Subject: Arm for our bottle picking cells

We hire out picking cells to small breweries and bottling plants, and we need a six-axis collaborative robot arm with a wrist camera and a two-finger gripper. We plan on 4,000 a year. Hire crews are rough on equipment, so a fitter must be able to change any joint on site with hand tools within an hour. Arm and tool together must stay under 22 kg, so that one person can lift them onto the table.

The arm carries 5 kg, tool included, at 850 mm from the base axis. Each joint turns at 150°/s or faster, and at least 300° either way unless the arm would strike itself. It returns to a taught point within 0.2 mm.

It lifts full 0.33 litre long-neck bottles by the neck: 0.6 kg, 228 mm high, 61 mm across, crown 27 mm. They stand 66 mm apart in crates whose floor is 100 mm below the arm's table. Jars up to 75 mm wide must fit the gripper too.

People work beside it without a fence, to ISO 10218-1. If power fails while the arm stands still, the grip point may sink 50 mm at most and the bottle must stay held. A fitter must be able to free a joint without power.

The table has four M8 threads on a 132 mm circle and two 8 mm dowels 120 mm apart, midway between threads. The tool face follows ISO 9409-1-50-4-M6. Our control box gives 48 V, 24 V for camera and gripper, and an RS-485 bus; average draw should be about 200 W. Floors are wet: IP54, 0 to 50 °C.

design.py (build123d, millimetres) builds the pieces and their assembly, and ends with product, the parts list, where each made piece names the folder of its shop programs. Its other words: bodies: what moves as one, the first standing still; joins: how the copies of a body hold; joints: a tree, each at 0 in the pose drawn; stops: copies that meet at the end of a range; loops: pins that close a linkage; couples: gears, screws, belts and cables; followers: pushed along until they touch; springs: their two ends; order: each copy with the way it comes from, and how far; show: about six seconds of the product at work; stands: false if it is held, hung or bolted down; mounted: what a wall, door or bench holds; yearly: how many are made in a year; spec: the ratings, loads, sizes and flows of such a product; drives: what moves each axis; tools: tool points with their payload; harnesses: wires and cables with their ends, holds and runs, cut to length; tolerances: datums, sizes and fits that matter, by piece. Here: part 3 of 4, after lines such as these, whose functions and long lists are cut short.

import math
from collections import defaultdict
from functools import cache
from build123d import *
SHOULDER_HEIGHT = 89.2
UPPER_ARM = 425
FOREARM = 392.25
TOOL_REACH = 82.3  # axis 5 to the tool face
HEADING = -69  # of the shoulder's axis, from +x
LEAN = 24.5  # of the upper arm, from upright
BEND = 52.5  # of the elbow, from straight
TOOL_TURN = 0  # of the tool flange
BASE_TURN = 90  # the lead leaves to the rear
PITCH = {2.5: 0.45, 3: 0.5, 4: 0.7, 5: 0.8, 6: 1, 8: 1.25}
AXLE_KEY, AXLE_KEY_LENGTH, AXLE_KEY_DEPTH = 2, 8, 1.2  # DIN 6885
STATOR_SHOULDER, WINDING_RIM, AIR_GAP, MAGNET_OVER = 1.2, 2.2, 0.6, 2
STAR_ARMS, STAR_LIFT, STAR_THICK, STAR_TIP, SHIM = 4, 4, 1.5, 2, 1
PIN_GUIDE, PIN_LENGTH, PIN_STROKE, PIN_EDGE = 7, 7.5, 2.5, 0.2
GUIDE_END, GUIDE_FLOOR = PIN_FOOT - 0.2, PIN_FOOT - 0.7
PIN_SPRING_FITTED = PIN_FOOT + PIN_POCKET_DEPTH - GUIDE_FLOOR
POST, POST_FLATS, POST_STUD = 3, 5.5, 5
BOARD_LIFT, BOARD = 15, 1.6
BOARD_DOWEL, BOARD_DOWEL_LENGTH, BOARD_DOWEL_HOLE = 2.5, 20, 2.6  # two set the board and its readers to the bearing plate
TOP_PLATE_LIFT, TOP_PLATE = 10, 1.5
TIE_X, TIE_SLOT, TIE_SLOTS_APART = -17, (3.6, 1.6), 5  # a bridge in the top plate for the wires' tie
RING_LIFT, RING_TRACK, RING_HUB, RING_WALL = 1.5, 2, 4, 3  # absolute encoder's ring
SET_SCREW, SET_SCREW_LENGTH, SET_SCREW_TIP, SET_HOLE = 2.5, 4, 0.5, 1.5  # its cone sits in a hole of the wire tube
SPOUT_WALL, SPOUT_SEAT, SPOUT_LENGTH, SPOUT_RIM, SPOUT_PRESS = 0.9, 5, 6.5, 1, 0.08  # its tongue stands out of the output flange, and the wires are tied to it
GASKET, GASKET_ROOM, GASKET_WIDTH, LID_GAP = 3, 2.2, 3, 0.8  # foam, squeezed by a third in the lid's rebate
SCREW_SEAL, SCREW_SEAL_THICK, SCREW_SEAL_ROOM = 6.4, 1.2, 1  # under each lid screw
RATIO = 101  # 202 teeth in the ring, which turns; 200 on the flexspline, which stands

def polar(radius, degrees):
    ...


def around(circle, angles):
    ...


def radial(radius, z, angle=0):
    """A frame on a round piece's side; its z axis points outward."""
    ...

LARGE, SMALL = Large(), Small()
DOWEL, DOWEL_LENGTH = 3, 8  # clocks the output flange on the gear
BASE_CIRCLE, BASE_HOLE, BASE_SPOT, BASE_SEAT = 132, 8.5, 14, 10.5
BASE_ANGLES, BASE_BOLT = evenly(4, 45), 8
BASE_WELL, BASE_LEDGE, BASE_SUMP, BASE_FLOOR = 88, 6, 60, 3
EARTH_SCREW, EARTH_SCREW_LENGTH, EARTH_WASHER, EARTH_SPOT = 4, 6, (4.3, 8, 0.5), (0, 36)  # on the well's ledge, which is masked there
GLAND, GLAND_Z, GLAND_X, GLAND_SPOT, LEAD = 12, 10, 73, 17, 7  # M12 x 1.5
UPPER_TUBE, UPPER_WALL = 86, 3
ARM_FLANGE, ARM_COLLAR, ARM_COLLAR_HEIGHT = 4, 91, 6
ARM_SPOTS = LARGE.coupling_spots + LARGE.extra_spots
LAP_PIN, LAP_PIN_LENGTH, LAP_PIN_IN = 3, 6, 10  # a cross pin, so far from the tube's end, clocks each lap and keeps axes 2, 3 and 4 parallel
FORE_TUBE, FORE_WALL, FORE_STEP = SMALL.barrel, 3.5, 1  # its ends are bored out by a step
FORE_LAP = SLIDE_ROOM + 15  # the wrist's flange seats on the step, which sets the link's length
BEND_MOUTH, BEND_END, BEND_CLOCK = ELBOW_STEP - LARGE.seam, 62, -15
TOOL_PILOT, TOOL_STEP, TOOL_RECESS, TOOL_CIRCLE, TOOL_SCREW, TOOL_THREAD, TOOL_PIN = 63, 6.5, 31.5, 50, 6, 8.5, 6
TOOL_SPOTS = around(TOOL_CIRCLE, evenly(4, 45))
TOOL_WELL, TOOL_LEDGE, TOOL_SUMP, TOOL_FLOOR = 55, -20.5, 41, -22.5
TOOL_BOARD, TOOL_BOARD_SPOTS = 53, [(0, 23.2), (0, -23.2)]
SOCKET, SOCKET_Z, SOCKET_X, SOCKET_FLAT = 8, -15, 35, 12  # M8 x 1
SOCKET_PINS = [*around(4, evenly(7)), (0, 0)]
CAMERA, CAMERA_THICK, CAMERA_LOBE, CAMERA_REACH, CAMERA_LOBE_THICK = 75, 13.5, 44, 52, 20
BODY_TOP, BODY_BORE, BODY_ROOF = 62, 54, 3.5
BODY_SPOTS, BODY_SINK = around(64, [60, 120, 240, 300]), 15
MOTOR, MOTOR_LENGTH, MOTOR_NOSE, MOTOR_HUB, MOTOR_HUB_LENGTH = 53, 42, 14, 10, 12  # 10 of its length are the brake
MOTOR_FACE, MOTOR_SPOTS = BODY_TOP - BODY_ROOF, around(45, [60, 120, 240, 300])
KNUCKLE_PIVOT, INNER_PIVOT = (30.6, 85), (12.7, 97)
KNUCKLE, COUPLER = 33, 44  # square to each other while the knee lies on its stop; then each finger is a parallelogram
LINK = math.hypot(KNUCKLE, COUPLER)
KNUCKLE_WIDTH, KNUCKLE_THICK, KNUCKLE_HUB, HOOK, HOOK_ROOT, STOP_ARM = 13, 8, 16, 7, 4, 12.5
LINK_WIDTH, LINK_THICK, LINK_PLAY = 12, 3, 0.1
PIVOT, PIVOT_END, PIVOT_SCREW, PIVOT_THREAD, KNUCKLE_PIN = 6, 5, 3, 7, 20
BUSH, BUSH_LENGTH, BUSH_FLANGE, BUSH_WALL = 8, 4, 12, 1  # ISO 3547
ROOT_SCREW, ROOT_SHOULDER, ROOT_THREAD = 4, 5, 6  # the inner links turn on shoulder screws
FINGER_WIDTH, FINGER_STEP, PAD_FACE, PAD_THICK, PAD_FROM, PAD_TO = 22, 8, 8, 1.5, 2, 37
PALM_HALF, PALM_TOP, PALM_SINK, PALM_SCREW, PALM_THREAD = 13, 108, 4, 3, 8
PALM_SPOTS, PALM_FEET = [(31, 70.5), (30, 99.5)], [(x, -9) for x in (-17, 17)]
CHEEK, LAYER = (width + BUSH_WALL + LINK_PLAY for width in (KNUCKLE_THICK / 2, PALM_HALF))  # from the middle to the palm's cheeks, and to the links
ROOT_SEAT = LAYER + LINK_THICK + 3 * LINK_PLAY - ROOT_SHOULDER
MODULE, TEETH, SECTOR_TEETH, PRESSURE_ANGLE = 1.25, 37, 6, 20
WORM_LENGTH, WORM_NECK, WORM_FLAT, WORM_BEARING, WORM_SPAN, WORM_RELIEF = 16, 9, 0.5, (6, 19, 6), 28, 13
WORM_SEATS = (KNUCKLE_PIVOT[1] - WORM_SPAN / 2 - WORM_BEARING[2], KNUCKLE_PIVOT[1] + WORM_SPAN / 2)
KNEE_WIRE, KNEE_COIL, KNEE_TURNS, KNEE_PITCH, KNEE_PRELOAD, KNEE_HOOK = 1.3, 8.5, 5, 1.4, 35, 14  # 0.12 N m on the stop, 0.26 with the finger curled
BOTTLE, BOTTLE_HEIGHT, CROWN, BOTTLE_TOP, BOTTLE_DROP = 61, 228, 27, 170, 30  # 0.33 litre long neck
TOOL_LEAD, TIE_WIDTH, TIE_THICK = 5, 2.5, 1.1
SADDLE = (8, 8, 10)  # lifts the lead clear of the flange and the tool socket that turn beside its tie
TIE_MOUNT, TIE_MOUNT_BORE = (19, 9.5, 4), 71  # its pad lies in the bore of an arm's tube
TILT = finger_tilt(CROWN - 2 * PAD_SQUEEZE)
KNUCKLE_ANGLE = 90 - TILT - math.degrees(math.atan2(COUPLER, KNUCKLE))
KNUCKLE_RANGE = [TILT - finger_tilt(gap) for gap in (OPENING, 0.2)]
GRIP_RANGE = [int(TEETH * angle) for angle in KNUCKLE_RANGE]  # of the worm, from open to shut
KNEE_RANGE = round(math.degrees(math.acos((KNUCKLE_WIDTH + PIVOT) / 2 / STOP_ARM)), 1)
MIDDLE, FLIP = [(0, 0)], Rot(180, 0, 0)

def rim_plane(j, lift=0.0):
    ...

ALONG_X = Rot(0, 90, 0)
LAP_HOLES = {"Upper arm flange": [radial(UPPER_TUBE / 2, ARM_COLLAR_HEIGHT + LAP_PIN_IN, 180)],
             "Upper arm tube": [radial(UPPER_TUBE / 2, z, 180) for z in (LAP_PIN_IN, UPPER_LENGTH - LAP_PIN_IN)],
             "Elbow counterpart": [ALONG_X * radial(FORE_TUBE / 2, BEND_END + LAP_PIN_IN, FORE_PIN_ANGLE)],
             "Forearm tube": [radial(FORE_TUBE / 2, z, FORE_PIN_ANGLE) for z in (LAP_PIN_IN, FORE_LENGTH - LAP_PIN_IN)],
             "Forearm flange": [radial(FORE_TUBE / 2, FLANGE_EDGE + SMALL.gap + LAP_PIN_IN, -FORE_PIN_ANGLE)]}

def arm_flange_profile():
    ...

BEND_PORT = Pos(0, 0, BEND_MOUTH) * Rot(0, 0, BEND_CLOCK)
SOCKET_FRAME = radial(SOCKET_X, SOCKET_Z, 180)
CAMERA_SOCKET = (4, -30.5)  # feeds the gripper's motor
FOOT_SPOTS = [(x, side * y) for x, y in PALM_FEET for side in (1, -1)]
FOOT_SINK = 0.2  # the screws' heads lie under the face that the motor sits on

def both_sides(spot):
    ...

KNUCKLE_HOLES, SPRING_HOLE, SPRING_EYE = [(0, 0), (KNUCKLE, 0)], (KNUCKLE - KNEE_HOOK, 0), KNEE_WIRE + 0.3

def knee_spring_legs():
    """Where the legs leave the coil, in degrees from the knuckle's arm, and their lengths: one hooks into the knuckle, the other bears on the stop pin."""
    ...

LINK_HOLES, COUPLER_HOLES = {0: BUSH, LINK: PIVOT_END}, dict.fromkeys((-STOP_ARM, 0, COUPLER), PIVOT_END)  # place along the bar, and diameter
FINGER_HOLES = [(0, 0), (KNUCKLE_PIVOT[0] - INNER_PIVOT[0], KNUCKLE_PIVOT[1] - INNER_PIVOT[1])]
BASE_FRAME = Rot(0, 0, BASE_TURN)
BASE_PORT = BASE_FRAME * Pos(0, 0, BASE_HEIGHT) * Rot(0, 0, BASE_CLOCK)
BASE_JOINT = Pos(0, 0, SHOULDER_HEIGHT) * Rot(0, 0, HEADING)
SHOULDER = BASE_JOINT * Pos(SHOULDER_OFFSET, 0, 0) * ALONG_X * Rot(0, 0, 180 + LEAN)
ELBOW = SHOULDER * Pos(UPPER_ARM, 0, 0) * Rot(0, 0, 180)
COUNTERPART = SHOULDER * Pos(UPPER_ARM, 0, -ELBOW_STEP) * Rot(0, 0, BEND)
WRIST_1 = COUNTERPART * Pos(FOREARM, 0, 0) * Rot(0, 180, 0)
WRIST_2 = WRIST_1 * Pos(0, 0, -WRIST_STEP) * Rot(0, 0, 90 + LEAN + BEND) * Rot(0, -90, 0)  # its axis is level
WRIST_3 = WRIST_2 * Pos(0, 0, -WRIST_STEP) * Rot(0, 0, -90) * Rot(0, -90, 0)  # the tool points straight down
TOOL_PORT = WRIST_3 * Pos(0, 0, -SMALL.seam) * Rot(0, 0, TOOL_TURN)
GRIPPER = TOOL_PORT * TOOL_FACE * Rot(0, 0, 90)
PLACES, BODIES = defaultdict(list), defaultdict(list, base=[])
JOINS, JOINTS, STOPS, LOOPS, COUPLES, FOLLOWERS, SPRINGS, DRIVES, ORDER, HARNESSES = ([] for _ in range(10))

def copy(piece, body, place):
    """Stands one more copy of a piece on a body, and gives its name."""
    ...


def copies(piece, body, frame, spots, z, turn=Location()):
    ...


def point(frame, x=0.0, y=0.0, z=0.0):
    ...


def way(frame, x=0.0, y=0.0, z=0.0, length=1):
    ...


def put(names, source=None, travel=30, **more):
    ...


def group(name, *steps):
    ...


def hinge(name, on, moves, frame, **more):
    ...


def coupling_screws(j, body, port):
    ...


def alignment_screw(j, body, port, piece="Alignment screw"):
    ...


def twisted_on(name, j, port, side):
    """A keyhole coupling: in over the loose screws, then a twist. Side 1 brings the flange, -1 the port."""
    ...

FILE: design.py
class Module:
    """One joint module: its housing stands in a frame on one link, and its output flange in the port of another."""

    def __init__(self, name, j, frame, port, link, output_link, stands_on_output=False):
        self.name, self.j, self.frame, self.port, self.link, self.output_link = name, j, frame, port, link, output_link
        out, spin, slip, plunger, pin = port * Pos(0, 0, j.seam), f"{name} rotor", f"{name} star", f"{name} brake", f"{name} brake pin"
        self.out, up, down = out, way(frame, z=1), way(frame, z=-1)
        solenoid_frame, pin_frame = frame * Rot(0, 0, j.pin_angle) * Pos(j.solenoid_radius, 0, j.board_top), frame * Pos(*j.pin_spot, j.plate_top)

        def fixed(piece, z=0.0):
            return copy(f"{j.name} {piece}", link, frame * Pos(0, 0, z))

        def spinning(piece, z=0.0):
            return copy(f"{j.name} {piece}", spin, frame * Pos(0, 0, z))

        self.housing, seal, stack, self.windings = fixed("housing"), fixed("lip seal", j.gear_seat), fixed("motor stator"), fixed("motor windings")
        preload, self.plate, flex = fixed("preload washer", j.hub_floor), fixed("bearing plate"), fixed("flexspline")
        axle, magnets, wave, disc = spinning("motor axle"), spinning("motor rotor"), spinning("wave generator"), spinning("encoder disc")
        front = [spinning("front bearing inner ring", j.front_z), fixed("front bearing outer ring", j.front_z)]
        rear = [spinning("rear bearing inner ring", j.rear_z), fixed("rear bearing outer ring", j.rear_z)]
        brake = [spinning("locking ring", j.clips[0]), spinning("brake washer", j.star_z - SHIM), copy(f"{j.name} brake star", slip, frame * Pos(0, 0, j.star_z)),
                 spinning("brake spring", j.spring_z), spinning("brake washer", j.clips[1] - SHIM), spinning("locking ring", j.clips[1])]
        spline, self.flange, self.tube = (copy(f"{j.name} {piece}", output_link, out) for piece in ("circular spline", "output flange", "wire tube"))
        dowel = copy("Flange dowel", output_link, out * Pos(*j.dowel_spot, j.gear_face - 5))
        slide, band, self.board, code_ring = fixed("slide ring"), fixed("flat ring"), fixed("drive board", j.board_z), copy(f"{j.name} encoder ring", output_link, out)
        snap, spacer, key = fixed("snap ring", j.rear_z), spinning("bearing spacer"), copy("Axle key", spin, frame * j.key_frame)
        end_seal, tube_bush = copy(f"{j.name} end seal", output_link, out * Pos(0, 0, j.collar_top) * FLIP), fixed("tube bush")
        edge_bush, self.spout = (copy(f"{j.name} {piece}", output_link, out * Pos(0, 0, z)) for piece, z in (("edge bush", j.tube_top), ("wire spout", j.flange_face)))
        set_frame = out * radial((j.tube_seat - SET_HOLE + SET_SCREW_TIP) / 2 + SET_SCREW_LENGTH - 0.02, j.set_screw_z, 90)
        solenoid = [copy("Brake solenoid", link, solenoid_frame), copy("Brake plunger", plunger, solenoid_frame)]
        brake_pin, pin_spring = copy("Brake pin", pin, pin_frame), copy("Brake return spring", link, pin_frame * Pos(0, 0, GUIDE_FLOOR))
        board_dowels = copies("Board dowel", link, frame, j.board_dowel_spots, j.board_top - BOARD_DOWEL_LENGTH)
        JOINS.extend([[seal, self.housing, "press"], [stack, self.housing, "glue"], [magnets, axle, "glue"], [wave, axle, "glue"], [disc, axle, "glue"],
                      [front[0], axle, "press"], [rear[0], axle, "press"], [rear[1], self.plate, "press"], [self.tube, self.flange, "press"], [end_seal, self.flange, "press"],
                      [dowel, self.flange, "press"], [solenoid[0], self.board, "solder"], [tube_bush, self.board, "glue"], *[[each, self.plate, "press"] for each in board_dowels],
                      [edge_bush, self.tube, "press"], [self.spout, self.tube, "press"]])
        # Each bearing is pressed by the ring that is being seated: the rear one into its plate first, then with the plate onto the axle.
        self.steps = [
            put(self.housing), put(seal, down, 50), put([stack, self.windings], up, 100), put(preload, up, 100),
            group(f"{name} plate", put(self.plate), put(rear, down), put(snap, down), put(board_dowels, up)),
            group(f"{name} axle", put(axle), put(magnets, up, 60), put(front, down, 60), put(f"@{name} plate", up, 40)), put(f"@{name} axle", up, 140),
            put(copies("Plate screw", link, frame, j.rib_spots, j.plate_top), up, 70),
            *[put(piece, up, 60) for piece in (spacer, *brake, disc)],
            put(key, path=[way(frame, x=1, length=AXLE_KEY), way(frame, z=-1, length=30)]),
            put([flex, spline, wave], down, 60), put(copies(f"{j.name} gear screw", link, frame, j.gear_spots, j.gear_seat - j.gear_ring, FLIP), down, 50),
            put(band, down), put(slide, down),
            group(f"{name} output", put(self.flange), put(dowel, up), put(end_seal, up), put(self.tube, up)), put(f"@{name} output", down, 130),
            put(copies(f"{j.name} output screw", output_link, out, j.output_spots, j.flange_face + 1.1 * j.screw, FLIP), down),
            put(copies("Board standoff", link, frame, j.post_spots, j.plate_top), up, 60),
            put(pin_spring, up, 60), put(brake_pin, up, 60),
            group(f"{name} board", put(self.board), put(solenoid, up)), put(f"@{name} board", up, 60), put(tube_bush, up, 40),
            put(code_ring, up, 40), put(copy("Set screw", output_link, set_frame), way(out, y=1), 6), put(edge_bush, up), put(self.spout, down)]
        if j.deck:
            self.steps.append(put(copies("Top plate standoff", link, frame, j.post_spots, j.board_top), up))
            self.top_plate = copy("Top plate", link, frame * Pos(0, 0, j.board_top + TOP_PLATE_LIFT))
            self.steps.append(put(self.top_plate, up))
        self.posts = [copy(f"Lid post {length} mm", link, frame * Pos(*spot, j.board_top + j.deck)) for spot, length in zip(j.post_spots, j.lid_posts)]
        self.steps.append(put(self.posts, up, 40))

        inner, outer = (output_link, link) if stands_on_output else (link, output_link)
        hinge(name, inner, outer, frame * Pos(0, 0, j.gear_seat - j.gear_ring / 2), range=RANGES[name])
        hinge(spin, link, spin, frame)
        hinge(slip, spin, slip, frame * Pos(0, 0, j.star_z), holds_by=brake[3:1:-1])  # the star slips between washer and spring when it strikes the pin
        for body, place in ((plunger, solenoid_frame), (pin, pin_frame)):
            JOINTS.append({"name": body, "type": "slide", "on": link, "moves": body, "at": point(place), "axis": up, "range": [0, PIN_STROKE]})
        STOPS.extend({"joint": plunger, "at": end, "between": solenoid[::-1]} for end in (0, PIN_STROKE))
        FOLLOWERS.append({"joint": pin, "between": [brake_pin, solenoid[1]], "toward": 1})
        SPRINGS.append({"copy": pin_spring, "from": [link, point(pin_frame, z=GUIDE_FLOOR)], "to": [pin, point(pin_frame, z=GUIDE_FLOOR + PIN_SPRING_FITTED)]})
        COUPLES.append({"follows": spin, "drive": name, "ratio": -RATIO if stands_on_output else RATIO, "between": [wave, flex if stands_on_output else spline], "unit": True})
        # the lifted pin catches the star within a quarter of the axle's turn, 0.9 degrees of the joint; the catch is no joint of its own
        DRIVES.append({"joint": name, "by": [stack, magnets], "rated": j.rated, "peak": j.peak, "speed": 180, "brake": True})
        # Q7 gives the coil the full 48 V for 30 ms: 2.1 N at the open gap, 1.2 N hot, against the spring's 0.6. Then it chops to 12 V, which holds with over 3 N against 1.0.
        DRIVES.append({"joint": plunger, "by": solenoid, "rated": 1.2, "peak": 2.1, "speed": 100})

    def built(self, *more):
        return group(f"{self.name} joint", *self.steps, *more)

    def port_screws(self):
        return coupling_screws(self.j, self.link, self.frame * self.j.port_frame)

    def closed(self):
        """Gasket, lid and lid screws."""
        j, up = self.j, way(self.frame, z=1)
        gasket = copy(f"{j.name} lid gasket", self.link, self.frame * Location(rim_plane(j, GASKET_ROOM / 2)) * Pos(0, 0, -GASKET / 2))
        seats = [self.frame * Pos(*spot, seat + 2) for spot, seat in zip(j.post_spots, j.lid_seats)]
        seals = [copy("Lid screw seal", self.link, seat * Pos(0, 0, (SCREW_SEAL_ROOM - SCREW_SEAL_THICK) / 2)) for seat in seats]
        screws = [copy("Lid screw", self.link, seat * Pos(0, 0, SCREW_SEAL_ROOM)) for seat in seats]
        return [put(gasket, up, 50), put(copy(f"{j.name} lid", self.link, self.frame), up, 50), put(seals, up, 20), put(screws, up, 20)]


# Each module turns 360 degrees either way from its zero. The elbow has no stop either, but the wrist meets the shoulder at 160, which stands as its range. With the gripper turned as drawn, its pivot pins meet the forearm tube within wrist 1's range
DRAWN = {"base": HEADING - BASE_TURN + 180, "shoulder": LEAN - 90, "wrist 1": LEAN + BEND, "wrist 2": 90, "wrist 3": TOOL_TURN}
RANGES = {name: [-360 - angle, 360 - angle] for name, angle in DRAWN.items()} | {"elbow": [-160 - BEND, 160 - BEND]}
SHOULDER_PORT, ELBOW_PORT = BASE_JOINT * LARGE.port_frame, COUNTERPART * BEND_PORT
FORE_PORT, WRIST_1_PORT, WRIST_2_PORT = (frame * SMALL.port_frame for frame in (WRIST_1, WRIST_2, WRIST_3))
MODULES = base, shoulder, elbow, wrist_1, wrist_2, wrist_3 = [
    Module("base", LARGE, BASE_JOINT, BASE_PORT, "link 1", "base", stands_on_output=True),
    Module("shoulder", LARGE, SHOULDER, SHOULDER_PORT, "upper arm", "link 1", stands_on_output=True),
    Module("elbow", LARGE, ELBOW, ELBOW_PORT, "upper arm", "forearm"),
    Module("wrist 1", SMALL, WRIST_1, WRIST_1_PORT, "forearm", "link 4"),
    Module("wrist 2", SMALL, WRIST_2, WRIST_2_PORT, "link 4", "link 5"),
    Module("wrist 3", SMALL, WRIST_3, TOOL_PORT, "link 5", "tool")]


def build_base():
    ORDER.extend([
        put(copy("Base bracket", "base", BASE_FRAME)),
        put(copies("Base bolt", "base", BASE_FRAME, around(BASE_CIRCLE, BASE_ANGLES), BASE_SEAT), way(BASE_FRAME, z=1), 35),
        put(copy("Cable gland", "base", BASE_FRAME * radial(GLAND_X, GLAND_Z)), way(BASE_FRAME, x=1)),
        *[put(copy(piece, "base", BASE_FRAME * Pos(*EARTH_SPOT, BASE_LEDGE + z)), way(BASE_FRAME, z=1)) for piece, z in (("Earth washer", 0), ("Earth screw", EARTH_WASHER[2]))],
        coupling_screws(LARGE, "base", BASE_PORT),
        base.built(base.port_screws()), twisted_on("base joint", LARGE, BASE_PORT, 1), alignment_screw(LARGE, "base", BASE_PORT),
        shoulder.built(), twisted_on("shoulder joint", LARGE, SHOULDER_PORT, 1), alignment_screw(LARGE, "link 1", SHOULDER_PORT)])


def lap_pins(piece, tube, spigots, body):
    """The reamer is run through tube and spigot together, and the pins go in flush."""
    frames = [PLACES[piece][0] * frame for frame in LAP_HOLES[piece]]
    pins = [copy("Lap pin", body, frame * Pos(0, 0, -LAP_PIN_LENGTH)) for frame in frames]
    JOINS.extend([pin, host, "press"] for pin, spigot in zip(pins, spigots) for host in (tube, spigot))
    return [put(pin, way(frame, z=1), 10) for pin, frame in zip(pins, frames)]


def tie_mount(host, body, frame, bore, z):
    """Stuck into a link near its end, on the side of the lid that its wires go to."""
    mount = copy("Tie mount", body, frame * radial(bore / 2, z) * FLIP)
    JOINS.append([mount, host, "glue"])
    return put(mount, path=[way(frame, x=-1, length=bore / 3), way(frame, z=-1, length=z + 30)])


def build_upper_arm():
    ports, outward = [frame * LARGE.port_frame for frame in (SHOULDER, ELBOW)], way(SHOULDER, x=1)
    flanges = [copy("Upper arm flange", "upper arm", port) for port in ports]
    tube = copy("Upper arm tube", "upper arm", ports[0] * Pos(0, 0, ARM_COLLAR_HEIGHT))
    JOINS.extend([flange, tube, "glue"] for flange in flanges)
    screws = [[alignment_screw(LARGE, "upper arm", port, "Short alignment screw"),
               *[put(screw, way(port, z=1), 25) for screw in copies("Upper arm screw", "upper arm", port, ARM_SPOTS, ARM_FLANGE)]] for port in ports]
    ORDER.extend([group("upper tube", put(flanges[0]), put(tube, outward), put(flanges[1], outward), *lap_pins("Upper arm tube", tube, flanges, "upper arm"),
                        *[tie_mount(flange, "upper arm", port, arm_flange_profile()[0][0], ARM_COLLAR_HEIGHT + LAP_PIN_IN - 4) for flange, port in zip(flanges, ports)]),
                  put("@upper tube", outward), *screws[0], elbow.built(), put("@elbow joint", outward), *screws[1]])

def build_forearm():
    outward, seam = way(COUNTERPART, x=1), FORE_PORT * Pos(0, 0, SMALL.seam)
    bend, tube = copy("Elbow counterpart", "forearm", COUNTERPART), copy("Forearm tube", "forearm", COUNTERPART * Pos(BEND_END, 0, 0) * ALONG_X)
    flange, slide, band = copy("Forearm flange", "forearm", FORE_PORT), copy("Small slide ring", "forearm", seam), copy("Small flat ring", "forearm", seam)
    JOINS.extend([[tube, bend, "glue"], [flange, tube, "glue"]])
    ORDER.extend([
        group("forearm kit", put(bend), *[put(piece, outward, 40) for piece in (tube, band, slide, flange)], *lap_pins("Forearm tube", tube, (bend, flange), "forearm"),
              tie_mount(tube, "forearm", FORE_PORT, FORE_TUBE - 2 * FORE_WALL, 2 * FORE_LAP), coupling_screws(LARGE, "forearm", ELBOW_PORT)),
        twisted_on("forearm kit", LARGE, ELBOW_PORT, -1), alignment_screw(LARGE, "forearm", ELBOW_PORT)])


def build_wrist():
    for module, port in ((wrist_1, FORE_PORT), (wrist_2, WRIST_1_PORT), (wrist_3, WRIST_2_PORT)):
        ORDER.extend([module.built(module.port_screws()), twisted_on(f"{module.name} joint", SMALL, port, -1), alignment_screw(SMALL, module.link, port)])
    inward, side = way(TOOL_PORT, z=1), way(TOOL_PORT, x=-1)
    ORDER.extend([
        group("tool flange", put(copy("Tool flange", "tool", TOOL_PORT)), put(copy("Tool board", "tool", TOOL_PORT * Pos(0, 0, TOOL_LEDGE)), inward),
              put(copies("Tool board screw", "tool", TOOL_PORT, TOOL_BOARD_SPOTS, TOOL_LEDGE + BOARD), inward),
              put(copy("Tool socket", "tool", TOOL_PORT * SOCKET_FRAME), side), put(copy("Socket cap", "tool", TOOL_PORT * SOCKET_FRAME), side),
              coupling_screws(SMALL, "tool", TOOL_PORT)),
        twisted_on("tool flange", SMALL, TOOL_PORT, -1), alignment_screw(SMALL, "tool", TOOL_PORT)])


def bushed(name, host, body, frame, spots, half, sides=(Location(), FLIP)):
    """The steps that press a flanged bush into each end of a piece's pivot holes."""
    steps = [put(host)]
    for side in sides:
        bushes = [copy("Pivot bush", body, frame * Pos(*spot) * side * Pos(0, 0, half)) for spot in spots]
        JOINS.extend([bush, host, "press"] for bush in bushes)
        steps.append(put(bushes, way(frame * side, z=1), 10))
    return group(name, *steps)


def build_finger(name, side, worm):
    """Five bars. Pressed at its tip, the finger stays parallel; work that stops the inner links opens the sprung knee, and the tip curls round it.
    Gives the knuckle's group, and the steps that follow once the palm is shut."""
    upright, bodies = side * Rot(90, 0, 0), [f"{name} {part}" for part in ("knuckle", "knee", "link", "finger")]
    lever, coupler, link, fingertip = bodies
    hub, root = upright * Pos(*KNUCKLE_PIVOT) * Rot(0, 0, KNUCKLE_ANGLE), upright * Pos(*INNER_PIVOT) * Rot(0, 0, -TILT)
    knee, tip, across = hub * Pos(KNUCKLE, 0), root * Pos(0, LINK) * Rot(0, 0, TILT), way(upright, z=1)
    sector, spring, finger = copy(f"{name.title()} knuckle", lever, hub), copy("Knee spring", lever, knee), copy("Gripper finger", fingertip, tip)
    pad = copy("Finger pad", fingertip, tip * Pos(-PAD_FACE, (PAD_FROM + PAD_TO) / 2) * ALONG_X)
    pivots = [(coupler, knee * Pos(0, y)) for y in COUPLER_HOLES] + [(link, tip)]
    stop_pin, *pins = [copy("Pivot pin", *pivot) for pivot in pivots]
    JOINS.append([pad, finger, "glue"])
    steps = [bushed(f"{name} fingertip", finger, fingertip, tip, FINGER_HOLES, PALM_HALF), put(pins[0], across), put(spring, across)]
    for k, face in enumerate((Rot(0, 180, 0), Location())):
        outward, middle = way(upright * face, z=1), face * Pos(0, 0, LAYER + LINK_THICK / 2)
        bar = copy("Gripper link", link, root * face * Pos(0, 0, LAYER))
        steps += [put(copy("Gripper coupler", coupler, knee * face * Pos(0, 0, LAYER)), outward),
                  bushed(f"{link} {k + 1}", bar, link, root * middle, MIDDLE, LINK_THICK / 2, [FLIP]), put(f"@{link} {k + 1}", outward),
                  put(copy("Shoulder screw", "tool", root * face * Pos(0, 0, ROOT_SEAT)), outward)]
        if not k:
            steps += [put([stop_pin, *pins[1:]], across), put(f"@{name} fingertip", across, 40)]
    for face in (Location(), FLIP):
        steps.append(put([copy("Pivot screw", body, frame * face * Pos(0, 0, LAYER + LINK_THICK)) for body, frame in pivots], way(upright * face, z=1), 15))
    steps.append(put(pad, way(side, x=-1), 10))

    opened, shut = KNUCKLE_RANGE
    hinge(lever, "tool", lever, hub, range=[opened, shut])
    hinge(coupler, lever, coupler, knee, range=[-KNEE_RANGE, 0], after={"bottle": BOTTLE_DROP, "grip": GRIP_RANGE[0] // 3})
    hinge(link, "tool", link, root, range=[opened - 0.5, shut + 0.1])
    hinge(fingertip, link, fingertip, tip, range=[-shut - 0.1, 2 * KNEE_RANGE - opened])
    LOOPS.append({"between": [fingertip, coupler], "at": point(knee, y=COUPLER), "axis": across})
    COUPLES.append({"follows": lever, "drive": "grip", "ratio": 1 / TEETH, "between": [sector, worm]})
    STOPS.extend({"joint": coupler, "at": end, "between": [stop_pin, sector]} for end in (-KNEE_RANGE, 0))
    FOLLOWERS.append({"joint": coupler, "between": [stop_pin, sector], "toward": 1})
    angle, leg = knee_spring_legs()[1]
    SPRINGS.append({"copy": spring, "from": [lever, point(knee, -KNEE_HOOK)], "to": [coupler, point(knee * Rot(0, 0, angle), KNEE_COIL / 2, -leg, LAYER - KNEE_WIRE / 2)]})
    return bushed(lever, sector, lever, hub, KNUCKLE_HOLES, KNUCKLE_THICK / 2), steps


def build_gripper():
    forward, back, across = way(GRIPPER, z=1), way(GRIPPER, z=-1), way(GRIPPER, y=1)
    sides = {"near": GRIPPER, "far": GRIPPER * Rot(0, 0, 180)}
    halves = [side * Rot(90, 0, 0) for side in sides.values()]
    motor, worm = [copy("Gripper motor", "tool", GRIPPER), copy("Gripper motor hub", "worm", GRIPPER)], copy("Gripper worm", "worm", GRIPPER)
    bearings = [[copy(f"Worm bearing {part} ring", body, GRIPPER * Pos(0, 0, z)) for part, body in (("inner", "worm"), ("outer", "tool"))] for z in WORM_SEATS]
    JOINS.extend([inner, worm, "press"] for inner, _ in bearings)
    hinge("grip", "tool", "worm", GRIPPER * Pos(0, 0, KNUCKLE_PIVOT[1]), range=GRIP_RANGE, after={"bottle": BOTTLE_DROP})
    # full speed while the fingers run free; the driver cuts each grip off at 0.32 N m, or 50 N at each pad; then worm and brake hold, and the current is cut
    DRIVES.append({"joint": "grip", "by": motor, "rated": 1.5, "peak": 1.8, "speed": 2880, "brake": True})
    knuckles, fingers = zip(*[build_finger(name, side, worm) for name, side in sides.items()])
    ORDER.extend([
        put(copy("Tool dowel", "tool", GRIPPER * Pos(0, TOOL_CIRCLE / 2, -TOOL_STEP)), forward),
        put(copy("Wrist camera", "tool", GRIPPER), forward), put(copies("Camera screw", "tool", GRIPPER, TOOL_SPOTS, 5), forward),
        group("worm", put(worm), put(bearings[0], back), put(bearings[1], forward)), *knuckles,
        # the throated teeth are meshed with the worm in a nest, and the three go onto the pins together
        group("worm set", put("@worm"), *[put(f"@{name} knuckle", way(side, x=1)) for name, side in sides.items()]),
        group("palm", put(copy("Palm half", "tool", halves[0])), put(copies("Knuckle pin", "tool", halves[0], both_sides(KNUCKLE_PIVOT), -KNUCKLE_PIN / 2), across),
              put("@worm set", across), put(copy("Palm half", "tool", halves[1]), across),
              *[put(copies("Palm screw", "tool", half, PALM_SPOTS, PALM_HALF - PALM_SINK), way(half, z=1)) for half in halves]),
        group("gripper", put(copy("Gripper body", "tool", GRIPPER)), put("@palm", forward), put(copies("Palm foot screw", "tool", GRIPPER, FOOT_SPOTS, MOTOR_FACE + FOOT_SINK, FLIP), back, 60),
              put(motor, back, 60), put(copies("Motor screw", "tool", GRIPPER, MOTOR_SPOTS, BODY_TOP), forward, 60), *fingers[0], *fingers[1]),
        put("@gripper", forward), put(copies("Gripper screw", "tool", GRIPPER, BODY_SPOTS, BODY_TOP - BODY_SINK), forward, 60)])


def close_up():
    for module in MODULES:
        ORDER.extend(module.closed())
    ORDER.append(put(copy("Bottle", "bottle", GRIPPER * Pos(0, 0, BOTTLE_TOP)), way(GRIPPER, z=1)))
    # the bottle has no guide: the pads hold it by friction, 50 N each against its 6, and it is free once they open
    JOINTS.append({"name": "bottle", "type": "slide", "on": "tool", "moves": "bottle", "at": point(GRIPPER, z=BOTTLE_TOP), "axis": way(GRIPPER, z=1), "range": [0, BOTTLE_DROP], "comes_out": True,
                   "holds_by": ["Finger pad-1", "Bottle-1"]})


for stage in (build_base, build_upper_arm, build_forearm, build_wrist, build_gripper, close_up):
    stage()


# ================================================================ wiring
def points(frame, *spots):
    return [point(frame, *spot) for spot in spots]


def tie(on, frame, **more):
    """A cable tie at a frame's origin; the wires run along its x axis."""
    return {"tie": on, "at": point(frame), "along": way(frame, x=1), **more}


def head_tie(module):
    """Under the lid: on an arm of the top plate, or on a lid post."""
    j = module.j
    if j.deck:
        return tie(module.top_plate, module.frame * Pos(TIE_X, 0, j.board_top + j.deck + j.bundle / 2) * Rot(0, 0, 90))
    return tie(module.posts[0], module.frame * Rot(0, 0, j.post_angles[0]) * Pos((j.post_circle - j.bundle) / 2 - POST - 0.5, 0, j.board_top + 12) * Rot(0, 0, -90) * Rot(0, -45, 0))


def foot_tie(module):
    """On the spout's tongue. The joint twists the loose wires between the two ties, and no plug."""
    j = module.j
    return tie(module.spout, module.out * Pos(SPOUT_WALL + (j.bundle - j.tube_bore) / 2, 0, j.flange_face - SPOUT_LENGTH / 2) * ALONG_X)


def mount_tie(number, **more):
    return tie(f"Tie mount-{number}", PLACES["Tie mount"][number - 1] * Pos(0, 0, TIE_MOUNT[2] + LARGE.bundle / 2), **more)


def through_tube(module):
    """From the tie under the lid in a loop into the wire tube, and down it."""
    j = module.j
    return points(module.frame, *[(x, y, j.board_top + rise) for x, y, rise in j.head_way], (0, 0, j.tube_top), (0, 0, 0), (0, 0, j.gear_seat))


def through_port(module, kind):
    """From under the lid, down the notches of board and bearing plate, and out through the side port."""
    j, lane = module.j, LANES[kind]
    gutter = (j.sleeve + j.annulus) / 4
    return points(module.frame, (gutter - 2, lane - 3.5, j.board_top + 12), (gutter, lane - 3.5, j.plate_top), (gutter + 3, lane - 1, 8))


def tails(module, refs, hold):
    """The ends and runs from a board's power and bus plugs to the first tie: the one under its own lid, or one beyond its side port."""
    j, ends, runs = module.j, {}, []
    aim = Vector(*(j.tail_aim if hold == "head" else (j.radius - 7, 0)))
    for kind, ref in refs.items():
        (x, y, rise), name = j.sockets[ref], f"{module.name} {kind}"
        crest = Vector(x, y) + (aim - Vector(x, y)) * 0.4
        ends[name] = {**socket(module, ref), "keyed": f"label {ref}"}
        runs.append({"via": [name, LENGTHS[module.name][ref], point(module.frame, crest.X, crest.Y, j.board_top + rise), *through_port(module, kind) * (hold != "head"), hold],
                     **({"cover": "twisted"} if kind == "bus" else {})})
    if hold == "head":  # the power plug does not pass the wire tube: it goes on after threading
        ends[f"{module.name} power"]["fitted_in_place"] = True
    return ends, runs


def socket(module, ref):
    return {"board": module.board, "ref": ref}


def power_wires(start, end, size, amps, plus="+48V"):
    return [["GND", f"{start}.1", f"{end}.1", f"{size} black PTFE flex", amps], [plus, f"{start}.2", f"{end}.2", f"{size} red PTFE flex", amps]]


def bus_wires(start, end, pins=((1, 2), (1, 2))):
    return [[net, f"{start}.{a}", f"{end}.{b}", f"AWG26 {colour} PTFE flex", 0.05] for net, a, b, colour in zip(("BUS_A", "BUS_B"), *pins, ("white", "black"))]


def chain(first, second, holds, trunk, size, amps, laid, plugged):
    """Power pair and bus pair from one joint's board to the next."""
    ends, runs = {}, list(trunk)
    for module, refs, hold, step in zip((first, second), (ONWARD, INWARD), (list(holds)[0], list(holds)[-1]), plugged):
        plugs, more = tails(module, refs, hold)
        ends |= {name: {**end, "after": step} for name, end in plugs.items()}
        runs += more
    wires = power_wires(f"{first.name} power", f"{second.name} power", size, amps, "ONWARD>+48V") + bus_wires(f"{first.name} bus", f"{second.name} bus")
    HARNESSES.append({"name": f"{second.name} link", "after": laid, "ends": ends, "holds": holds, "runs": runs, "wires": wires})


def crossing(module):
    """The two ties of a joint, and the run between them."""
    return {"head": head_tie(module), "foot": foot_tie(module)}, [["head", LENGTHS[module.name]["tube"], *through_tube(module), "foot"]]


def wire_links():
    holds, trunk = crossing(shoulder)
    chain(base, shoulder, dict(reversed(holds.items())), trunk, "AWG18", 5, shoulder.posts[0], ("@shoulder joint", shoulder.posts[0]))
    chain(shoulder, elbow, {"low": mount_tie(1), "high": mount_tie(2)}, [{"via": ["low", LENGTHS["upper arm"], "high"], "cover": "braid"}], "AWG18", 3.5, "Tie mount-2", ("@upper tube", "@elbow joint"))
    holds, trunk = crossing(elbow)
    along_forearm = {"via": ["foot", LENGTHS["forearm"], point(COUNTERPART, 15, 0, 20), point(COUNTERPART, BEND_END), "wrist"], "cover": "braid"}
    chain(elbow, wrist_1, {**holds, "wrist": mount_tie(3, after="@forearm kit")}, [*trunk, along_forearm], "AWG18", 2, elbow.posts[0], (elbow.posts[0], "@wrist 1 joint"))
    for first, second, amps in ((wrist_1, wrist_2, 1.5), (wrist_2, wrist_3, 1)):
        chain(first, second, *crossing(first), "AWG20", amps, first.posts[0], (first.posts[0], f"@{second.name} joint"))


def motor_leads(module):
    j, frame = module.j, module.frame
    root, size, amps = (j.stator - 2 * WINDING_RIM) / 2 - 1.5, *j.motor_wire
    coils = {"on": module.windings, "by": "lead", "at": point(frame, root, 0, j.winding_top), "out": way(frame, x=0.4, z=1), "row": way(frame, y=1)}
    route = points(frame, (j.board_notch + 3, 3.5, j.board_z), *[(x, y, j.board_top + rise) for x, y, rise in j.motor_way])
    HARNESSES.append({"name": f"{module.name} motor", "after": f"@{module.name} board", "ends": {"coils": coils, "bridge": socket(module, "J5")},
                      "runs": [["coils", LENGTHS[f"{j.name} motor"], *route, "bridge"]],
                      "wires": [[f"PHASE_{phase}", f"coils.{pin}", f"bridge.{pin}", f"{size} {colour} silicone", amps] for pin, phase, colour in zip((1, 2, 3), "UVW", ("red", "white", "black"))]})


def wire_base():
    """The robot's cable belongs to the base bracket and lies still. Its screen ends all round in the gland, its earth core on the earth screw, the other cores in two plugs in the well.
    The base joint has a link of flexing wires of its own, tied at both ends like the others."""
    outward, inward = way(BASE_FRAME, x=1), way(BASE_FRAME, x=-1)
    pairs = {"power": {"by": "XT30 2", "at": point(BASE_FRAME, 0, -20, 7)}, "bus": {"by": "JST SM 2", "at": point(BASE_FRAME, 0, 18, 7.5)}}
    cores = [("GND", "power.1", "1.3 mm2", "black", 6), ("+48V", "power.2", "1.3 mm2", "red", 6), ("BUS_A", "bus.1", "0.14 mm2", "white", 0.05),
             ("BUS_B", "bus.2", "0.14 mm2", "brown", 0.05), ("PE", "earth.1", "1.3 mm2", "green-yellow", 0)]
    HARNESSES.append({
        "name": "robot cable", "after": "Earth screw-1",
        "ends": {"box": {"by": "open", "at": point(BASE_FRAME, 220, 0, LEAD / 2), "out": inward},
                 "jacket": {"by": "strip", "at": point(BASE_FRAME, BASE_WELL / 2 - 1, 0, GLAND_Z), "along": outward},
                 "earth": {"on": "Earth screw-1", "by": f"ring M{EARTH_SCREW}", "at": point(BASE_FRAME, *EARTH_SPOT, BASE_LEDGE + EARTH_WASHER[2]), "out": way(BASE_FRAME, 1, -0.25), "row": way(BASE_FRAME, z=1),
                           "fitted_in_place": True},
                 **{kind: {**plug, "out": outward, "row": way(BASE_FRAME, y=1), "mates": f"base link.{kind}", "fitted_in_place": True} for kind, plug in pairs.items()}},
        "holds": {"gland": {"by": "Cable gland-1", "at": point(BASE_FRAME, GLAND_X + 13, 0, GLAND_Z), "along": outward}},
        "runs": [["box", 135, "gland", 43, "jacket"], *[["jacket", length, end] for end, length in LENGTHS["robot cable"].items()]],
        "cables": [{"kind": "3x1.3 + 2x0.14 screened cable, the bus pair twisted", "d": LEAD, "from": "box", "to": "jacket",
                    "cores": [[net, str(k + 1), str(k + 1), f"{colour} {size}", amps] for k, (net, _, size, colour, amps) in enumerate(cores)]}],
        "wires": [[net, f"jacket.{k + 1}", end, f"{size} {colour}", amps] for k, (net, end, size, colour, amps) in enumerate(cores)]})
    (plugs, runs), (holds, trunk) = tails(base, INWARD, "head"), crossing(base)
    for (kind, plug), side in zip(pairs.items(), (-1, 1)):  # long enough to plug in with the joint held off
        plugs[kind] = {**plug, "out": inward, "row": way(BASE_FRAME, y=1), "mates": f"robot cable.{kind}", "after": "@base joint"}
        loop = points(BASE_FRAME, (-8, 0, 7), (-28, 3 * side, 10), (-35, 13 * side, 10), (-26, 20 * side, 9))
        runs.append({"via": ["foot", LENGTHS["base"][kind], *loop, kind], **({"cover": "twisted"} if kind == "bus" else {})})
    HARNESSES.append({"name": "base link", "after": base.posts[0], "ends": plugs, "holds": holds, "runs": [*trunk, *runs],
                      "wires": power_wires("power", "base power", "AWG16", 6) + bus_wires("bus", "base bus")})


def wire_tool():
    board, face = "Tool board-1", -SMALL.sunk - 2.5
    (plugs, runs), (holds, trunk) = tails(wrist_3, ONWARD, "head"), crossing(wrist_3)
    slack = points(TOOL_PORT, (2, -7, -14.5), (8, -19, -11), (19, -14, -8.5), (19, -5, face))  # enough to plug in with the flange held off
    HARNESSES.append({"name": "tool link", "after": wrist_3.posts[0], "ends": {"tool": {"board": board, "ref": "J1"}, **plugs}, "holds": holds,
                      "runs": [*runs, *trunk, ["foot", LENGTHS["tool board"], *slack, "tool"]],
                      "wires": power_wires("wrist 3 power", "tool", "AWG24", 0.4, "ONWARD>FEED") + bus_wires("wrist 3 bus", "tool", ((1, 2), (3, 4)))})
    cores = {"IN_1": "white", "IN_2": "brown", "IN_3": "green", "IN_4": "yellow", "+24V": "grey", "OUT_1": "pink", "OUT_2": "blue", "GND": "red"}
    back = TOOL_PORT * SOCKET_FRAME * Pos(0, 0, -7)
    leads = {"on": "Tool socket-1", "by": "lead", "at": point(back), "out": way(back, z=-1), "pins": {str(k + 1): point(back, *spot) for k, spot in enumerate(SOCKET_PINS)}}
    HARNESSES.append({"name": "tool socket", "after": "Tool socket-1", "ends": {"leads": leads, "board": {"board": board, "ref": "J2", "fitted_in_place": True}},
                      "runs": [["leads", LENGTHS["tool socket"], point(TOOL_PORT, -17, 0, face - 1), "board"]],
                      "wires": [[net, f"leads.{k + 1}", f"board.{k + 1}", f"AWG30 {colour} PTFE", 0.6 if k > 3 else 0.01] for k, (net, colour) in enumerate(cores.items())]})
    cores = {"+24V": "red", "GND": "black", "GRIP_A": "white", "GRIP_B": "brown"}
    x, y = CAMERA_SOCKET
    slack = points(GRIPPER, (-6, y, 38), (0, y, 46), (7, y, 40), (0, y, 30), (-5, y, 23), (x, y, 22))
    HARNESSES.append({"name": "gripper", "after": "Camera screw-1", "runs": [["motor", LENGTHS["gripper"], *slack, "camera"]],
                      "ends": {"motor": {"on": "Gripper motor-1", "by": "lead", "at": point(GRIPPER, *polar(MOTOR / 2, 258), 31), "out": way(GRIPPER, y=-1, z=1), "row": way(GRIPPER, x=1)},
                               "camera": {"on": "Wrist camera-1", "by": "JST GH 4", "at": point(GRIPPER, x, y, CAMERA_THICK), "out": way(GRIPPER, z=1), "row": way(GRIPPER, x=1)}},
                      "wires": [[net, f"motor.{k + 1}", f"camera.{k + 1}", f"AWG26 {colour} PTFE", 1 if k < 2 else 0.05] for k, (net, colour) in enumerate(cores.items())]})


def stuck_on(piece, module, place):
    pad = copy(piece, module.link, place)
    JOINS.append([pad, module.housing, "glue"])
    ORDER.insert(-1, put(pad, way(place, z=1)))
    return pad


def tied_round(piece, on, body, place, tube):
    """A tie round the z axis of a frame, with the lead on its +x side."""
    band = copy(piece, body, place)
    JOINS.append([band, on, "tie"])
    ORDER.insert(-1, put(band, in_place="tied"))
    return {"by": band, "at": point(place, (tube + TOOL_LEAD) / 2), "along": way(place, z=1)}


def wire_outside():
    """The camera's lead comes up through the table behind the base. It is tied to every link, with a loop for the full turns of each joint."""
    holds = {}
    for name, angle, slant in (("base", 105, -10), ("shoulder", 155, 70)):
        place = radial(LARGE.radius, 95, angle)
        holds[name] = tie(stuck_on("Outside tie mount", base, place), place * Pos(0, 0, TIE_MOUNT[2] + TOOL_LEAD / 2) * Rot(0, 0, 90 + slant))
    for name, x in (("upper arm, low", 120), ("upper arm, high", 290)):
        holds[name] = tied_round("Long cable tie", "Upper arm tube-1", "upper arm", SHOULDER * Pos(x, 0, 0) * ALONG_X * Rot(0, 0, 45), UPPER_TUBE)
    for name, x in (("elbow", 80), ("wrist", 325)):
        holds[name] = tied_round("Cable tie", "Forearm tube-1", "forearm", COUNTERPART * Pos(x, 0, 0) * ALONG_X * Rot(0, 0, -65), FORE_TUBE)
    for module, angle in ((wrist_2, 45), (wrist_3, 60)):  # on the housing, beside the seal
        stuck_on("Lead saddle", module, module.frame * radial(SMALL.radius, SMALL.mouth + SADDLE[0] / 2, angle))
        place = module.frame * Pos(0, 0, SMALL.mouth + TIE_WIDTH / 2 + 0.1) * Rot(0, 0, angle)
        holds[module.name] = tied_round("Wrist cable tie", module.housing, module.link, place, SMALL.barrel + 2 * SADDLE[2])
    route = ["box", 580, [-10, 110, 90], [50, 130, 100], [150, 110, 40], [120, 70, 40], "base", 70, "shoulder", 570, [-100, -55, 150], [-130, -180, 95], [-110, -210, 105], [-62, -130, 150],
             "upper arm, low", 170.3, "upper arm, high", 600,
             *points(SHOULDER, (325, 52, -22), (340, 72, 20), (318, 55, 66), (300, 15, 72), (308, -42, 42), (325, -60, 0), (365, -62, -60), (430, -55, -125)), "elbow", 245.2, "wrist", 535,
             *points(COUNTERPART, (373, -43, -3), (412, -46, 20)),
             *points(WRIST_3, (20, 100, 10), (0, 100, -50), (-45, 85, -70), (-80, 65, -20), (-60, 52, 35), (0, 46, 38)), "wrist 2", 480,
             *points(WRIST_3, (95, 36, 42), (135, 28, 38), (175, 10, 0), (165, 10, -60), (110, 25, -100), (50, 40, -90)), "wrist 3", 420,
             *points(WRIST_3, (10, 55, -5), (0, 100, -10), (0, 150, -60), (0, 130, -120), (-5, 70, -100)), "camera"]
    HARNESSES.append({"name": "camera lead", "holds": holds, "runs": [route],
                      "ends": {"box": {"by": "open", "at": [-15, 110, TOOL_LEAD / 2], "out": way(Location(), y=-0.3, z=1)},
                               "camera": {"on": "Wrist camera-1", "by": "lead", "at": point(GRIPPER, *polar(CAMERA / 2, 195), CAMERA_THICK / 2), "out": way(GRIPPER, *polar(1, 195))}},
                      "cables": [{"kind": "8x0.14 robot cable", "d": TOOL_LEAD, "from": "box", "to": "camera", "amps": 1.1}]})


INWARD, ONWARD, LANES = {"power": "J1", "bus": "J3"}, {"power": "J2", "bus": "J4"}, {"power": -1.4, "bus": 2.4}
LENGTHS = {"base": {"J1": 70, "J2": 110, "J3": 75, "J4": 95, "tube": 205, "power": 85, "bus": 85},
           "robot cable": {"power": 42, "bus": 40, "earth": 55},
           "shoulder": {"J1": 70, "J2": 120, "J3": 75, "J4": 110, "tube": 185},
           "elbow": {"J1": 135, "J2": 58, "J3": 140, "J4": 55, "tube": 185},
           "wrist 1": {"J1": 125, "J2": 31, "J3": 115, "J4": 30, "tube": 150},
           **dict.fromkeys(("wrist 2", "wrist 3"), {"J1": 80, "J2": 31, "J3": 68, "J4": 30, "tube": 150}),
           "upper arm": 264, "forearm": 340, "tool board": 65, "Large motor": 65, "Small motor": 60, "tool socket": 23, "gripper": 75}
wire_base()
wire_links()
for each in MODULES:
    motor_leads(each)
wire_tool()
wire_outside()


def reach(out, foot, **others):
    """The joint values that hold the bottle upright, the wrist so far out and the bottle's foot so high."""
    up = foot + BOTTLE_HEIGHT + BOTTLE_TOP + TOOL_REACH - SHOULDER_HEIGHT
    bend = math.acos((out**2 + up**2 - UPPER_ARM**2 - FOREARM**2) / (2 * UPPER_ARM * FOREARM))
    lean = math.atan2(out, up) - math.atan2(FOREARM * math.sin(bend), UPPER_ARM + FOREARM * math.cos(bend))
    turns = round(math.degrees(lean) - LEAN, 1), round(math.degrees(bend) - BEND, 1)
    return {"shoulder": turns[0], "elbow": turns[1], "wrist 1": round(sum(turns), 1), **others}


SHOW = [{"move": reach(430, 190, base=40), "seconds": 1},
        {"move": {**reach(450, 60, base=80), "wrist 3": 60}, "seconds": 1},
        {"move": reach(450, 1), "seconds": 0.5},
        {"move": {"grip": GRIP_RANGE[0]}, "seconds": 0.6},
        {"move": {"grip": 0}, "seconds": 0.6},
        {"move": {**reach(480, 150, base=55), "wrist 3": 0}, "seconds": 0.8},
        {"move": {"wrist 2": 70}, "seconds": 1},
        {"move": dict.fromkeys(RANGES, 0), "seconds": 1.3}]
# ================================================================ materials and bought parts
GREY, BLUE, BRIGHT, BLACK = "#6e6c69 paint", "#8fbcd6 plastic", "anodised aluminium", "black anodised"


def made(material, finish, **more):
    return {"material": material, "finish": finish, **more}


def bought(name, material, finish, grams, **more):
    return {"bought": name, "material": material, "finish": finish, "grams": grams, **more}


def threads(spots, size, start, end, male=False, pitch=None):
    return [{"male": male, "d": size, "pitch": pitch or PITCH[size], "from": [x, y, start], "to": [x, y, end]} for x, y in spots]


def standoff(length):
    return bought(f"male-female hexagon standoff M3 x {length} + {POST_STUD}, 5.5 across flats, steel", "steel", "nickel", round(0.2 * length, 1),
                  threads=threads(MIDDLE, POST, 0, -POST_STUD, male=True) + threads(MIDDLE, POST, length, length - POST_STUD))


def motor_bearing(number, size, kilonewtons, grams):
    """Inner and outer ring. The pressed seats take 0.010 to 0.015 of the radial play; class C3 leaves some, and the wave washer takes that up"""
    name = "thin section bearing {} x {} x {}, {} C3, radial, {} kN".format(*size, number, kilonewtons)
    return [bought(name, "bearing steel", "ground steel", each) for each in grams]


# Steel screws and standoffs go in with medium thread lock, except the lid screws; the floor of each port gets a film of flange sealant
def joint_pieces(j, gear, gear_grams, motor, motor_grams, front, rear):
    light = (j.barrel / LARGE.barrel) ** 3
    pieces = {
        "housing": made("aluminium A380", GREY),
        "lid": made("PP", BLUE),
        "lid gasket": made("foam", "black rubber"),
        "output flange": made("aluminium 6061-T6", BRIGHT),
        "wire tube": made("aluminium 6061-T6", BRIGHT),
        "tube bush": made("phenolic laminate", "brown plastic"),
        "wire spout": made("PA6", "black plastic"),
        "slide ring": made("PTFE", "grey plastic"),
        "flat ring": made("rubber NBR", "black rubber"),
        "motor axle": made("alloy steel 42CrMo4", "ground steel"),
        "bearing plate": made("aluminium 6061-T6", "aluminium"),
        "bearing spacer": made("free-cutting steel 11SMnPb30", "blackened steel"),
        "brake star": made("tool steel O1", "blackened steel"),
        "drive board": made("FR4", "blue"),
        "flexspline": bought(gear, "alloy steel", "grey steel", gear_grams[0]),
        "circular spline": bought(gear, "bearing steel", "bright steel", gear_grams[1], threads=threads(j.output_spots, j.screw, j.gear_face, j.gear_face + j.output_screw_length)),
        "wave generator": bought(gear, "alloy steel", "bright steel", gear_grams[2]),
        "motor stator": bought(motor, "laminated silicon steel", "steel", motor_grams[0]),
        "motor windings": bought(motor, "copper, potted", "copper", motor_grams[1]),
        "motor rotor": bought(motor, "steel ring with neodymium magnets", "nickel", motor_grams[2]),
        "front bearing inner ring": front[0], "front bearing outer ring": front[1],
        "rear bearing inner ring": rear[0], "rear bearing outer ring": rear[1],
        "lip seal": bought("rotary shaft seal {} x {} x {}, type G, nbr".format(*j.seal), "rubber NBR", "black rubber", round(4 * light, 1)),
        "end seal": bought("rotary shaft seal {} x {} x {}, type G, nbr".format(*j.end_seal), "rubber NBR", "black rubber", round(3 * light, 1)),
        "snap ring": bought(f"bore snap ring SB {j.rear[1]} x {j.snap[1]}", "spring steel", "blackened steel", round(2.3 * light, 1), flexible=True),
        "edge bush": bought("flanged plain bush {1} x {0} x {2}, flange {3}, plastic".format(j.tube_bore, *j.edge_bush), "PA6", "dark grey plastic", round(0.7 * light, 1)),
        "preload washer": bought("wave spring washer for a bearing, {1} x {0} x {2}, free height {4}".format(*j.preload), "spring steel", "bright steel", round(1.5 * light, 1), flexible=True),
        "brake spring": bought("wave spring washer {0} x {1} x {2}, free height {4}, {5} N at {3}".format(*j.spring, j.spring_force), "spring steel", "bright steel", round(2.6 * light, 1), flexible=True),
        "brake washer": bought(f"shim ring {j.rear[0]} x {j.shim} x {SHIM}, steel, DIN 988", "steel", "bright steel", round(3.7 * light, 1)),
        "locking ring": bought(f"shaft circlip DIN 471 {j.rear[0]} x {j.clip[1]}", "spring steel", "blackened steel", round(2 * light, 1), flexible=True),
        "encoder disc": bought(f"reflective optical encoder disc {j.disc} with an index mark, on its hub", "aluminium", "chrome", round(5 * light, 1)),
        "encoder ring": bought(f"magnetic absolute encoder ring {j.magnet}, bore {j.tube_seat}, N42SH with two poles across it, for a side-shaft reader, on a hub for a set screw",
                               "stainless steel 303 with neodymium", "nickel", round(0.4 * j.magnet),
                               threads=[{"male": False, "d": SET_SCREW, "pitch": PITCH[SET_SCREW], "from": [0, j.tube_seat / 2 + RING_WALL, j.set_screw_z], "to": [0, j.tube_seat / 2, j.set_screw_z]}]),
        "gear screw": {"bought": f"ISO4762 M{j.screw}x{j.gear_screw_length}"},
        "output screw": {"bought": f"ISO4762 M{j.screw}x{j.output_screw_length}"},
        "coupling screw": bought(f"hexagon screw M{j.screw} x {j.coupling_length} with captive washer, class 10.9", "steel", "zinc steel", round(0.035 * j.screw**3, 1),
                                 threads=threads(MIDDLE, j.screw, 0, 0.5 - j.coupling_length, male=True))}
    return {f"{j.name} {name}": piece for name, piece in pieces.items()}


SOLENOID_UNIT = "push solenoid 12 V, 1.5 W, 96 ohm, for pull-in at 48 V (5 % duty), board mount, frame 14 x 12 x 11, stroke 2.5, stainless rod 2 x 13, no spring"
GRIPPER_MOTOR = f"brushless servo gear motor {MOTOR} x {MOTOR_LENGTH}, 24 V 1 A, planetary 10 to 1, 1.5 N m standing, 480 rpm idle, hollow output, with encoder, RS-485 driver and a 0.05 N m brake on the rotor that closes without current"
ANGULAR_BEARING = "angular contact ball bearing {} x {} x {}".format(*WORM_BEARING)
PIECES = {
    **joint_pieces(LARGE, "strain wave reducer, flat hollow unit 25 with crossed roller bearing, 100 to 1, 67 N m", (620, 600, 130),
                   "frameless torque motor 85 x 18, bore 51, 1.9 N m, 48 V, 3100 rpm", (228, 169, 156),
                   motor_bearing(6806, LARGE.front, 2.9, (10, 15)), motor_bearing(6805, LARGE.rear, 2.6, (8, 14))),
    **joint_pieces(SMALL, "strain wave reducer, flat hollow unit 14 with crossed roller bearing, 100 to 1, 7.8 N m", (190, 170, 40),
                   "frameless torque motor 50 x 14, bore 26, 0.42 N m, 48 V, 3800 rpm", (86, 26, 49),
                   motor_bearing(6803, SMALL.front, 1.3, (3, 5)), motor_bearing(6802, SMALL.rear, 1.1, (2.5, 4.5))),
    "Brake pin": made("case-hardening steel 16MnCr5", "blackened steel"),
    "Brake return spring": made("stainless steel 304", "stainless steel"),
    "Top plate": made("aluminium 5052-H32", "aluminium"),
    "Base bracket": made("aluminium 6061-T6", BRIGHT),
    "Upper arm flange": made("aluminium 6061-T6", BRIGHT),
    "Upper arm tube": made("aluminium 6061-T6", BRIGHT),
    "Elbow counterpart": made("aluminium A380", GREY),
    "Forearm tube": made("aluminium 6061-T6", BRIGHT),
    "Forearm flange": made("aluminium 6061-T6", BRIGHT),
    "Tool flange": made("aluminium 6061-T6", BRIGHT),
    "Tool board": made("FR4", "blue"),
    "Gripper body": made("aluminium 6061-T6", BLACK),
    "Palm half": made("aluminium 6061-T6", BLACK),
    "Gripper worm": made("alloy steel 42CrMo4", "ground steel"),
    "Near knuckle": made("phosphor bronze", "black paint"),
    "Far knuckle": made("phosphor bronze", "black paint"),
    "Knee spring": made("stainless spring steel 301", "stainless steel"),
    "Pivot pin": made("stainless steel 420", "ground steel"),
    "Gripper coupler": made("aluminium 5052-H32", BLACK),
    "Gripper link": made("aluminium 5052-H32", BLACK),
    "Gripper finger": made("aluminium 6061-T6", BLACK),
    "Finger pad": made("rubber NBR", "black rubber"),
    "Brake solenoid": bought(SOLENOID_UNIT, "steel and copper", "#2a4fa8 plastic", 8),
    "Brake plunger": bought(SOLENOID_UNIT, "nickel-plated steel", "steel", 2),
    "Board standoff": standoff(BOARD_LIFT),
    "Top plate standoff": standoff(TOP_PLATE_LIFT),
    **{f"Lid post {length} mm": standoff(length) for length in sorted({*LARGE.lid_posts, *SMALL.lid_posts})},
    "Cable gland": bought("brass EMC cable gland M12 x 1.5 with a contact cone for the screen, cable 3.5 to 7 mm, IP68", "brass", "nickel", 15, threads=threads(MIDDLE, GLAND, 0, -6, True, 1.5)),
    "Tool socket": bought("circular connector M8 A, 8 pins, panel, front mount, 30 V, 1.5 A, with leads", "brass", "nickel", 5,
                          threads=threads(MIDDLE, SOCKET, 0, -7, True, 1) + threads(MIDDLE, SOCKET, 2, 7, True, 1)),
    "Socket cap": bought("screw cap for an M8 connector, aluminium", "aluminium", BRIGHT, 1, threads=threads(MIDDLE, SOCKET, 2, 8, pitch=1)),
    "Wrist camera": bought("wrist camera 24 V 1 W with tool coupling, ISO 9409-1-50-4-M6", "aluminium", "black paint", 160, threads=threads(BODY_SPOTS, 4, CAMERA_THICK, CAMERA_THICK - 9)),
    "Gripper motor": bought(GRIPPER_MOTOR, "aluminium, steel and copper", "black paint", 220, threads=threads(MOTOR_SPOTS, PALM_SCREW, MOTOR_FACE, MOTOR_FACE - 6)),
    "Gripper motor hub": bought(GRIPPER_MOTOR, "alloy steel", "bright steel", 12),
    "Worm bearing inner ring": bought(ANGULAR_BEARING, "bearing steel", "ground steel", 2),
    "Worm bearing outer ring": bought(ANGULAR_BEARING, "bearing steel", "ground steel", 6),
    "Pivot bush": bought(f"flanged composite bush {PIVOT} x {BUSH} x {BUSH_LENGTH}, flange {BUSH_FLANGE}", "mild steel strip with sintered bronze and PTFE lining", "tin-plated steel", 1.13),
    "Long cable tie": bought("cable tie 330 x 2.5, natural nylon", "PA6", "white plastic", 1, flexible=True),
    "Cable tie": bought("cable tie 300 x 2.5, natural nylon", "PA6", "white plastic", 0.9, flexible=True),
    "Wrist cable tie": bought("cable tie 300 x 2.5, natural nylon", "PA6", "white plastic", 0.9, flexible=True),
    "Lead saddle": bought("self-adhesive cable saddle {} x {} x {}, nylon".format(*SADDLE), "PA6", "white plastic", 0.5),
    **dict.fromkeys(("Tie mount", "Outside tie mount"), bought("self-adhesive tie mount {} x {} x {}, nylon".format(*TIE_MOUNT), "PA6", "white plastic", 0.4)),
    "Bottle": bought("long-neck bottle 0.33 l, full and crowned", "glass", "#3a1c0a plastic", 600, prop=True),
    "Plate screw": {"bought": "ISO4762 M3x10"},
    "Lid screw": {"bought": "ISO7380 M3x6", "finish": "stainless steel"},
    "Lid screw seal": bought(f"bonded sealing washer M3, {SCREW_SEAL} x {SCREW_SEAL_THICK}, nbr in a steel ring", "rubber NBR", "black rubber", 0.1),
    "Set screw": bought(f"set screw ISO 4027 M{SET_SCREW} x {SET_SCREW_LENGTH}, cone point, steel 45H", "steel", "blackened steel", 0.1,  # 0.15 N m, with thread lock
                        threads=threads(MIDDLE, SET_SCREW, 0, (SET_SCREW - SET_SCREW_TIP) / 2 - SET_SCREW_LENGTH, male=True)),
    "Axle key": bought(f"parallel key DIN6885 A {AXLE_KEY} x {AXLE_KEY} x {AXLE_KEY_LENGTH}, steel C45", "steel C45", "bright steel", 0.24),
    "Lap pin": {"bought": f"ISO2338 {LAP_PIN}x{LAP_PIN_LENGTH}", "finish": "stainless steel"},
    "Short alignment screw": {"bought": "ISO7380 M2.5x5", "finish": "stainless steel"},
    "Alignment screw": {"bought": "ISO7380 M2.5x6", "finish": "stainless steel"},
    "Tool board screw": {"bought": "ISO7380 M2.5x6", "finish": "stainless steel"},
    "Upper arm screw": {"bought": "ISO4762 M4x16", "finish": "zinc steel"},
    "Camera screw": {"bought": "ISO4762 M6x12"},
    "Gripper screw": {"bought": "ISO4762 M4x40"},

    "Motor screw": {"bought": "ISO7380 M3x8"},
    "Palm screw": {"bought": "ISO4762 M3x16"},
    "Palm foot screw": {"bought": "ISO10642 M3x10"},
    "Pivot screw": bought("flanged button head screw ISO 7380-2 M3 x 6, 10.9", "steel", "blackened steel", 0.6, threads=threads(MIDDLE, PIVOT_SCREW, 0, -6, male=True)),
    "Shoulder screw": bought(f"low-head shoulder screw {PIVOT} x {ROOT_SHOULDER}, M{ROOT_SCREW}, 12.9", "alloy steel 12.9", "blackened steel", 3,
                             threads=threads(MIDDLE, ROOT_SCREW, 0, -ROOT_THREAD, male=True)),
    "Flange dowel": {"bought": f"ISO2338 {DOWEL}x{DOWEL_LENGTH}"},
    "Board dowel": {"bought": f"ISO2338 {BOARD_DOWEL}x{BOARD_DOWEL_LENGTH}"},
    "Base bolt": bought(f"socket head screw M{BASE_BOLT}, 8.8, its length to suit the table, drawn down to the table's face", "steel", "zinc steel", 14,
                        threads=threads(MIDDLE, BASE_BOLT, 0, -BASE_SEAT, male=True)),
    "Earth screw": {"bought": f"ISO4762 M{EARTH_SCREW}x{EARTH_SCREW_LENGTH}", "finish": "zinc steel"},
    "Earth washer": bought("toothed lock washer DIN 6797 A, {} x {} x {}".format(*EARTH_WASHER), "spring steel", "zinc steel", 0.1),
    "Tool dowel": {"bought": "ISO2338 6x12"},
    "Knuckle pin": bought(f"hardened dowel pin ISO 8734, {PIVOT} h6 x {KNUCKLE_PIN}", "bearing steel", "ground steel", 4.4),
}
for piece_name, entry in PIECES.items():
    if "bought" not in entry:
        entry["folder"] = piece_name.lower().replace(" ", "_")
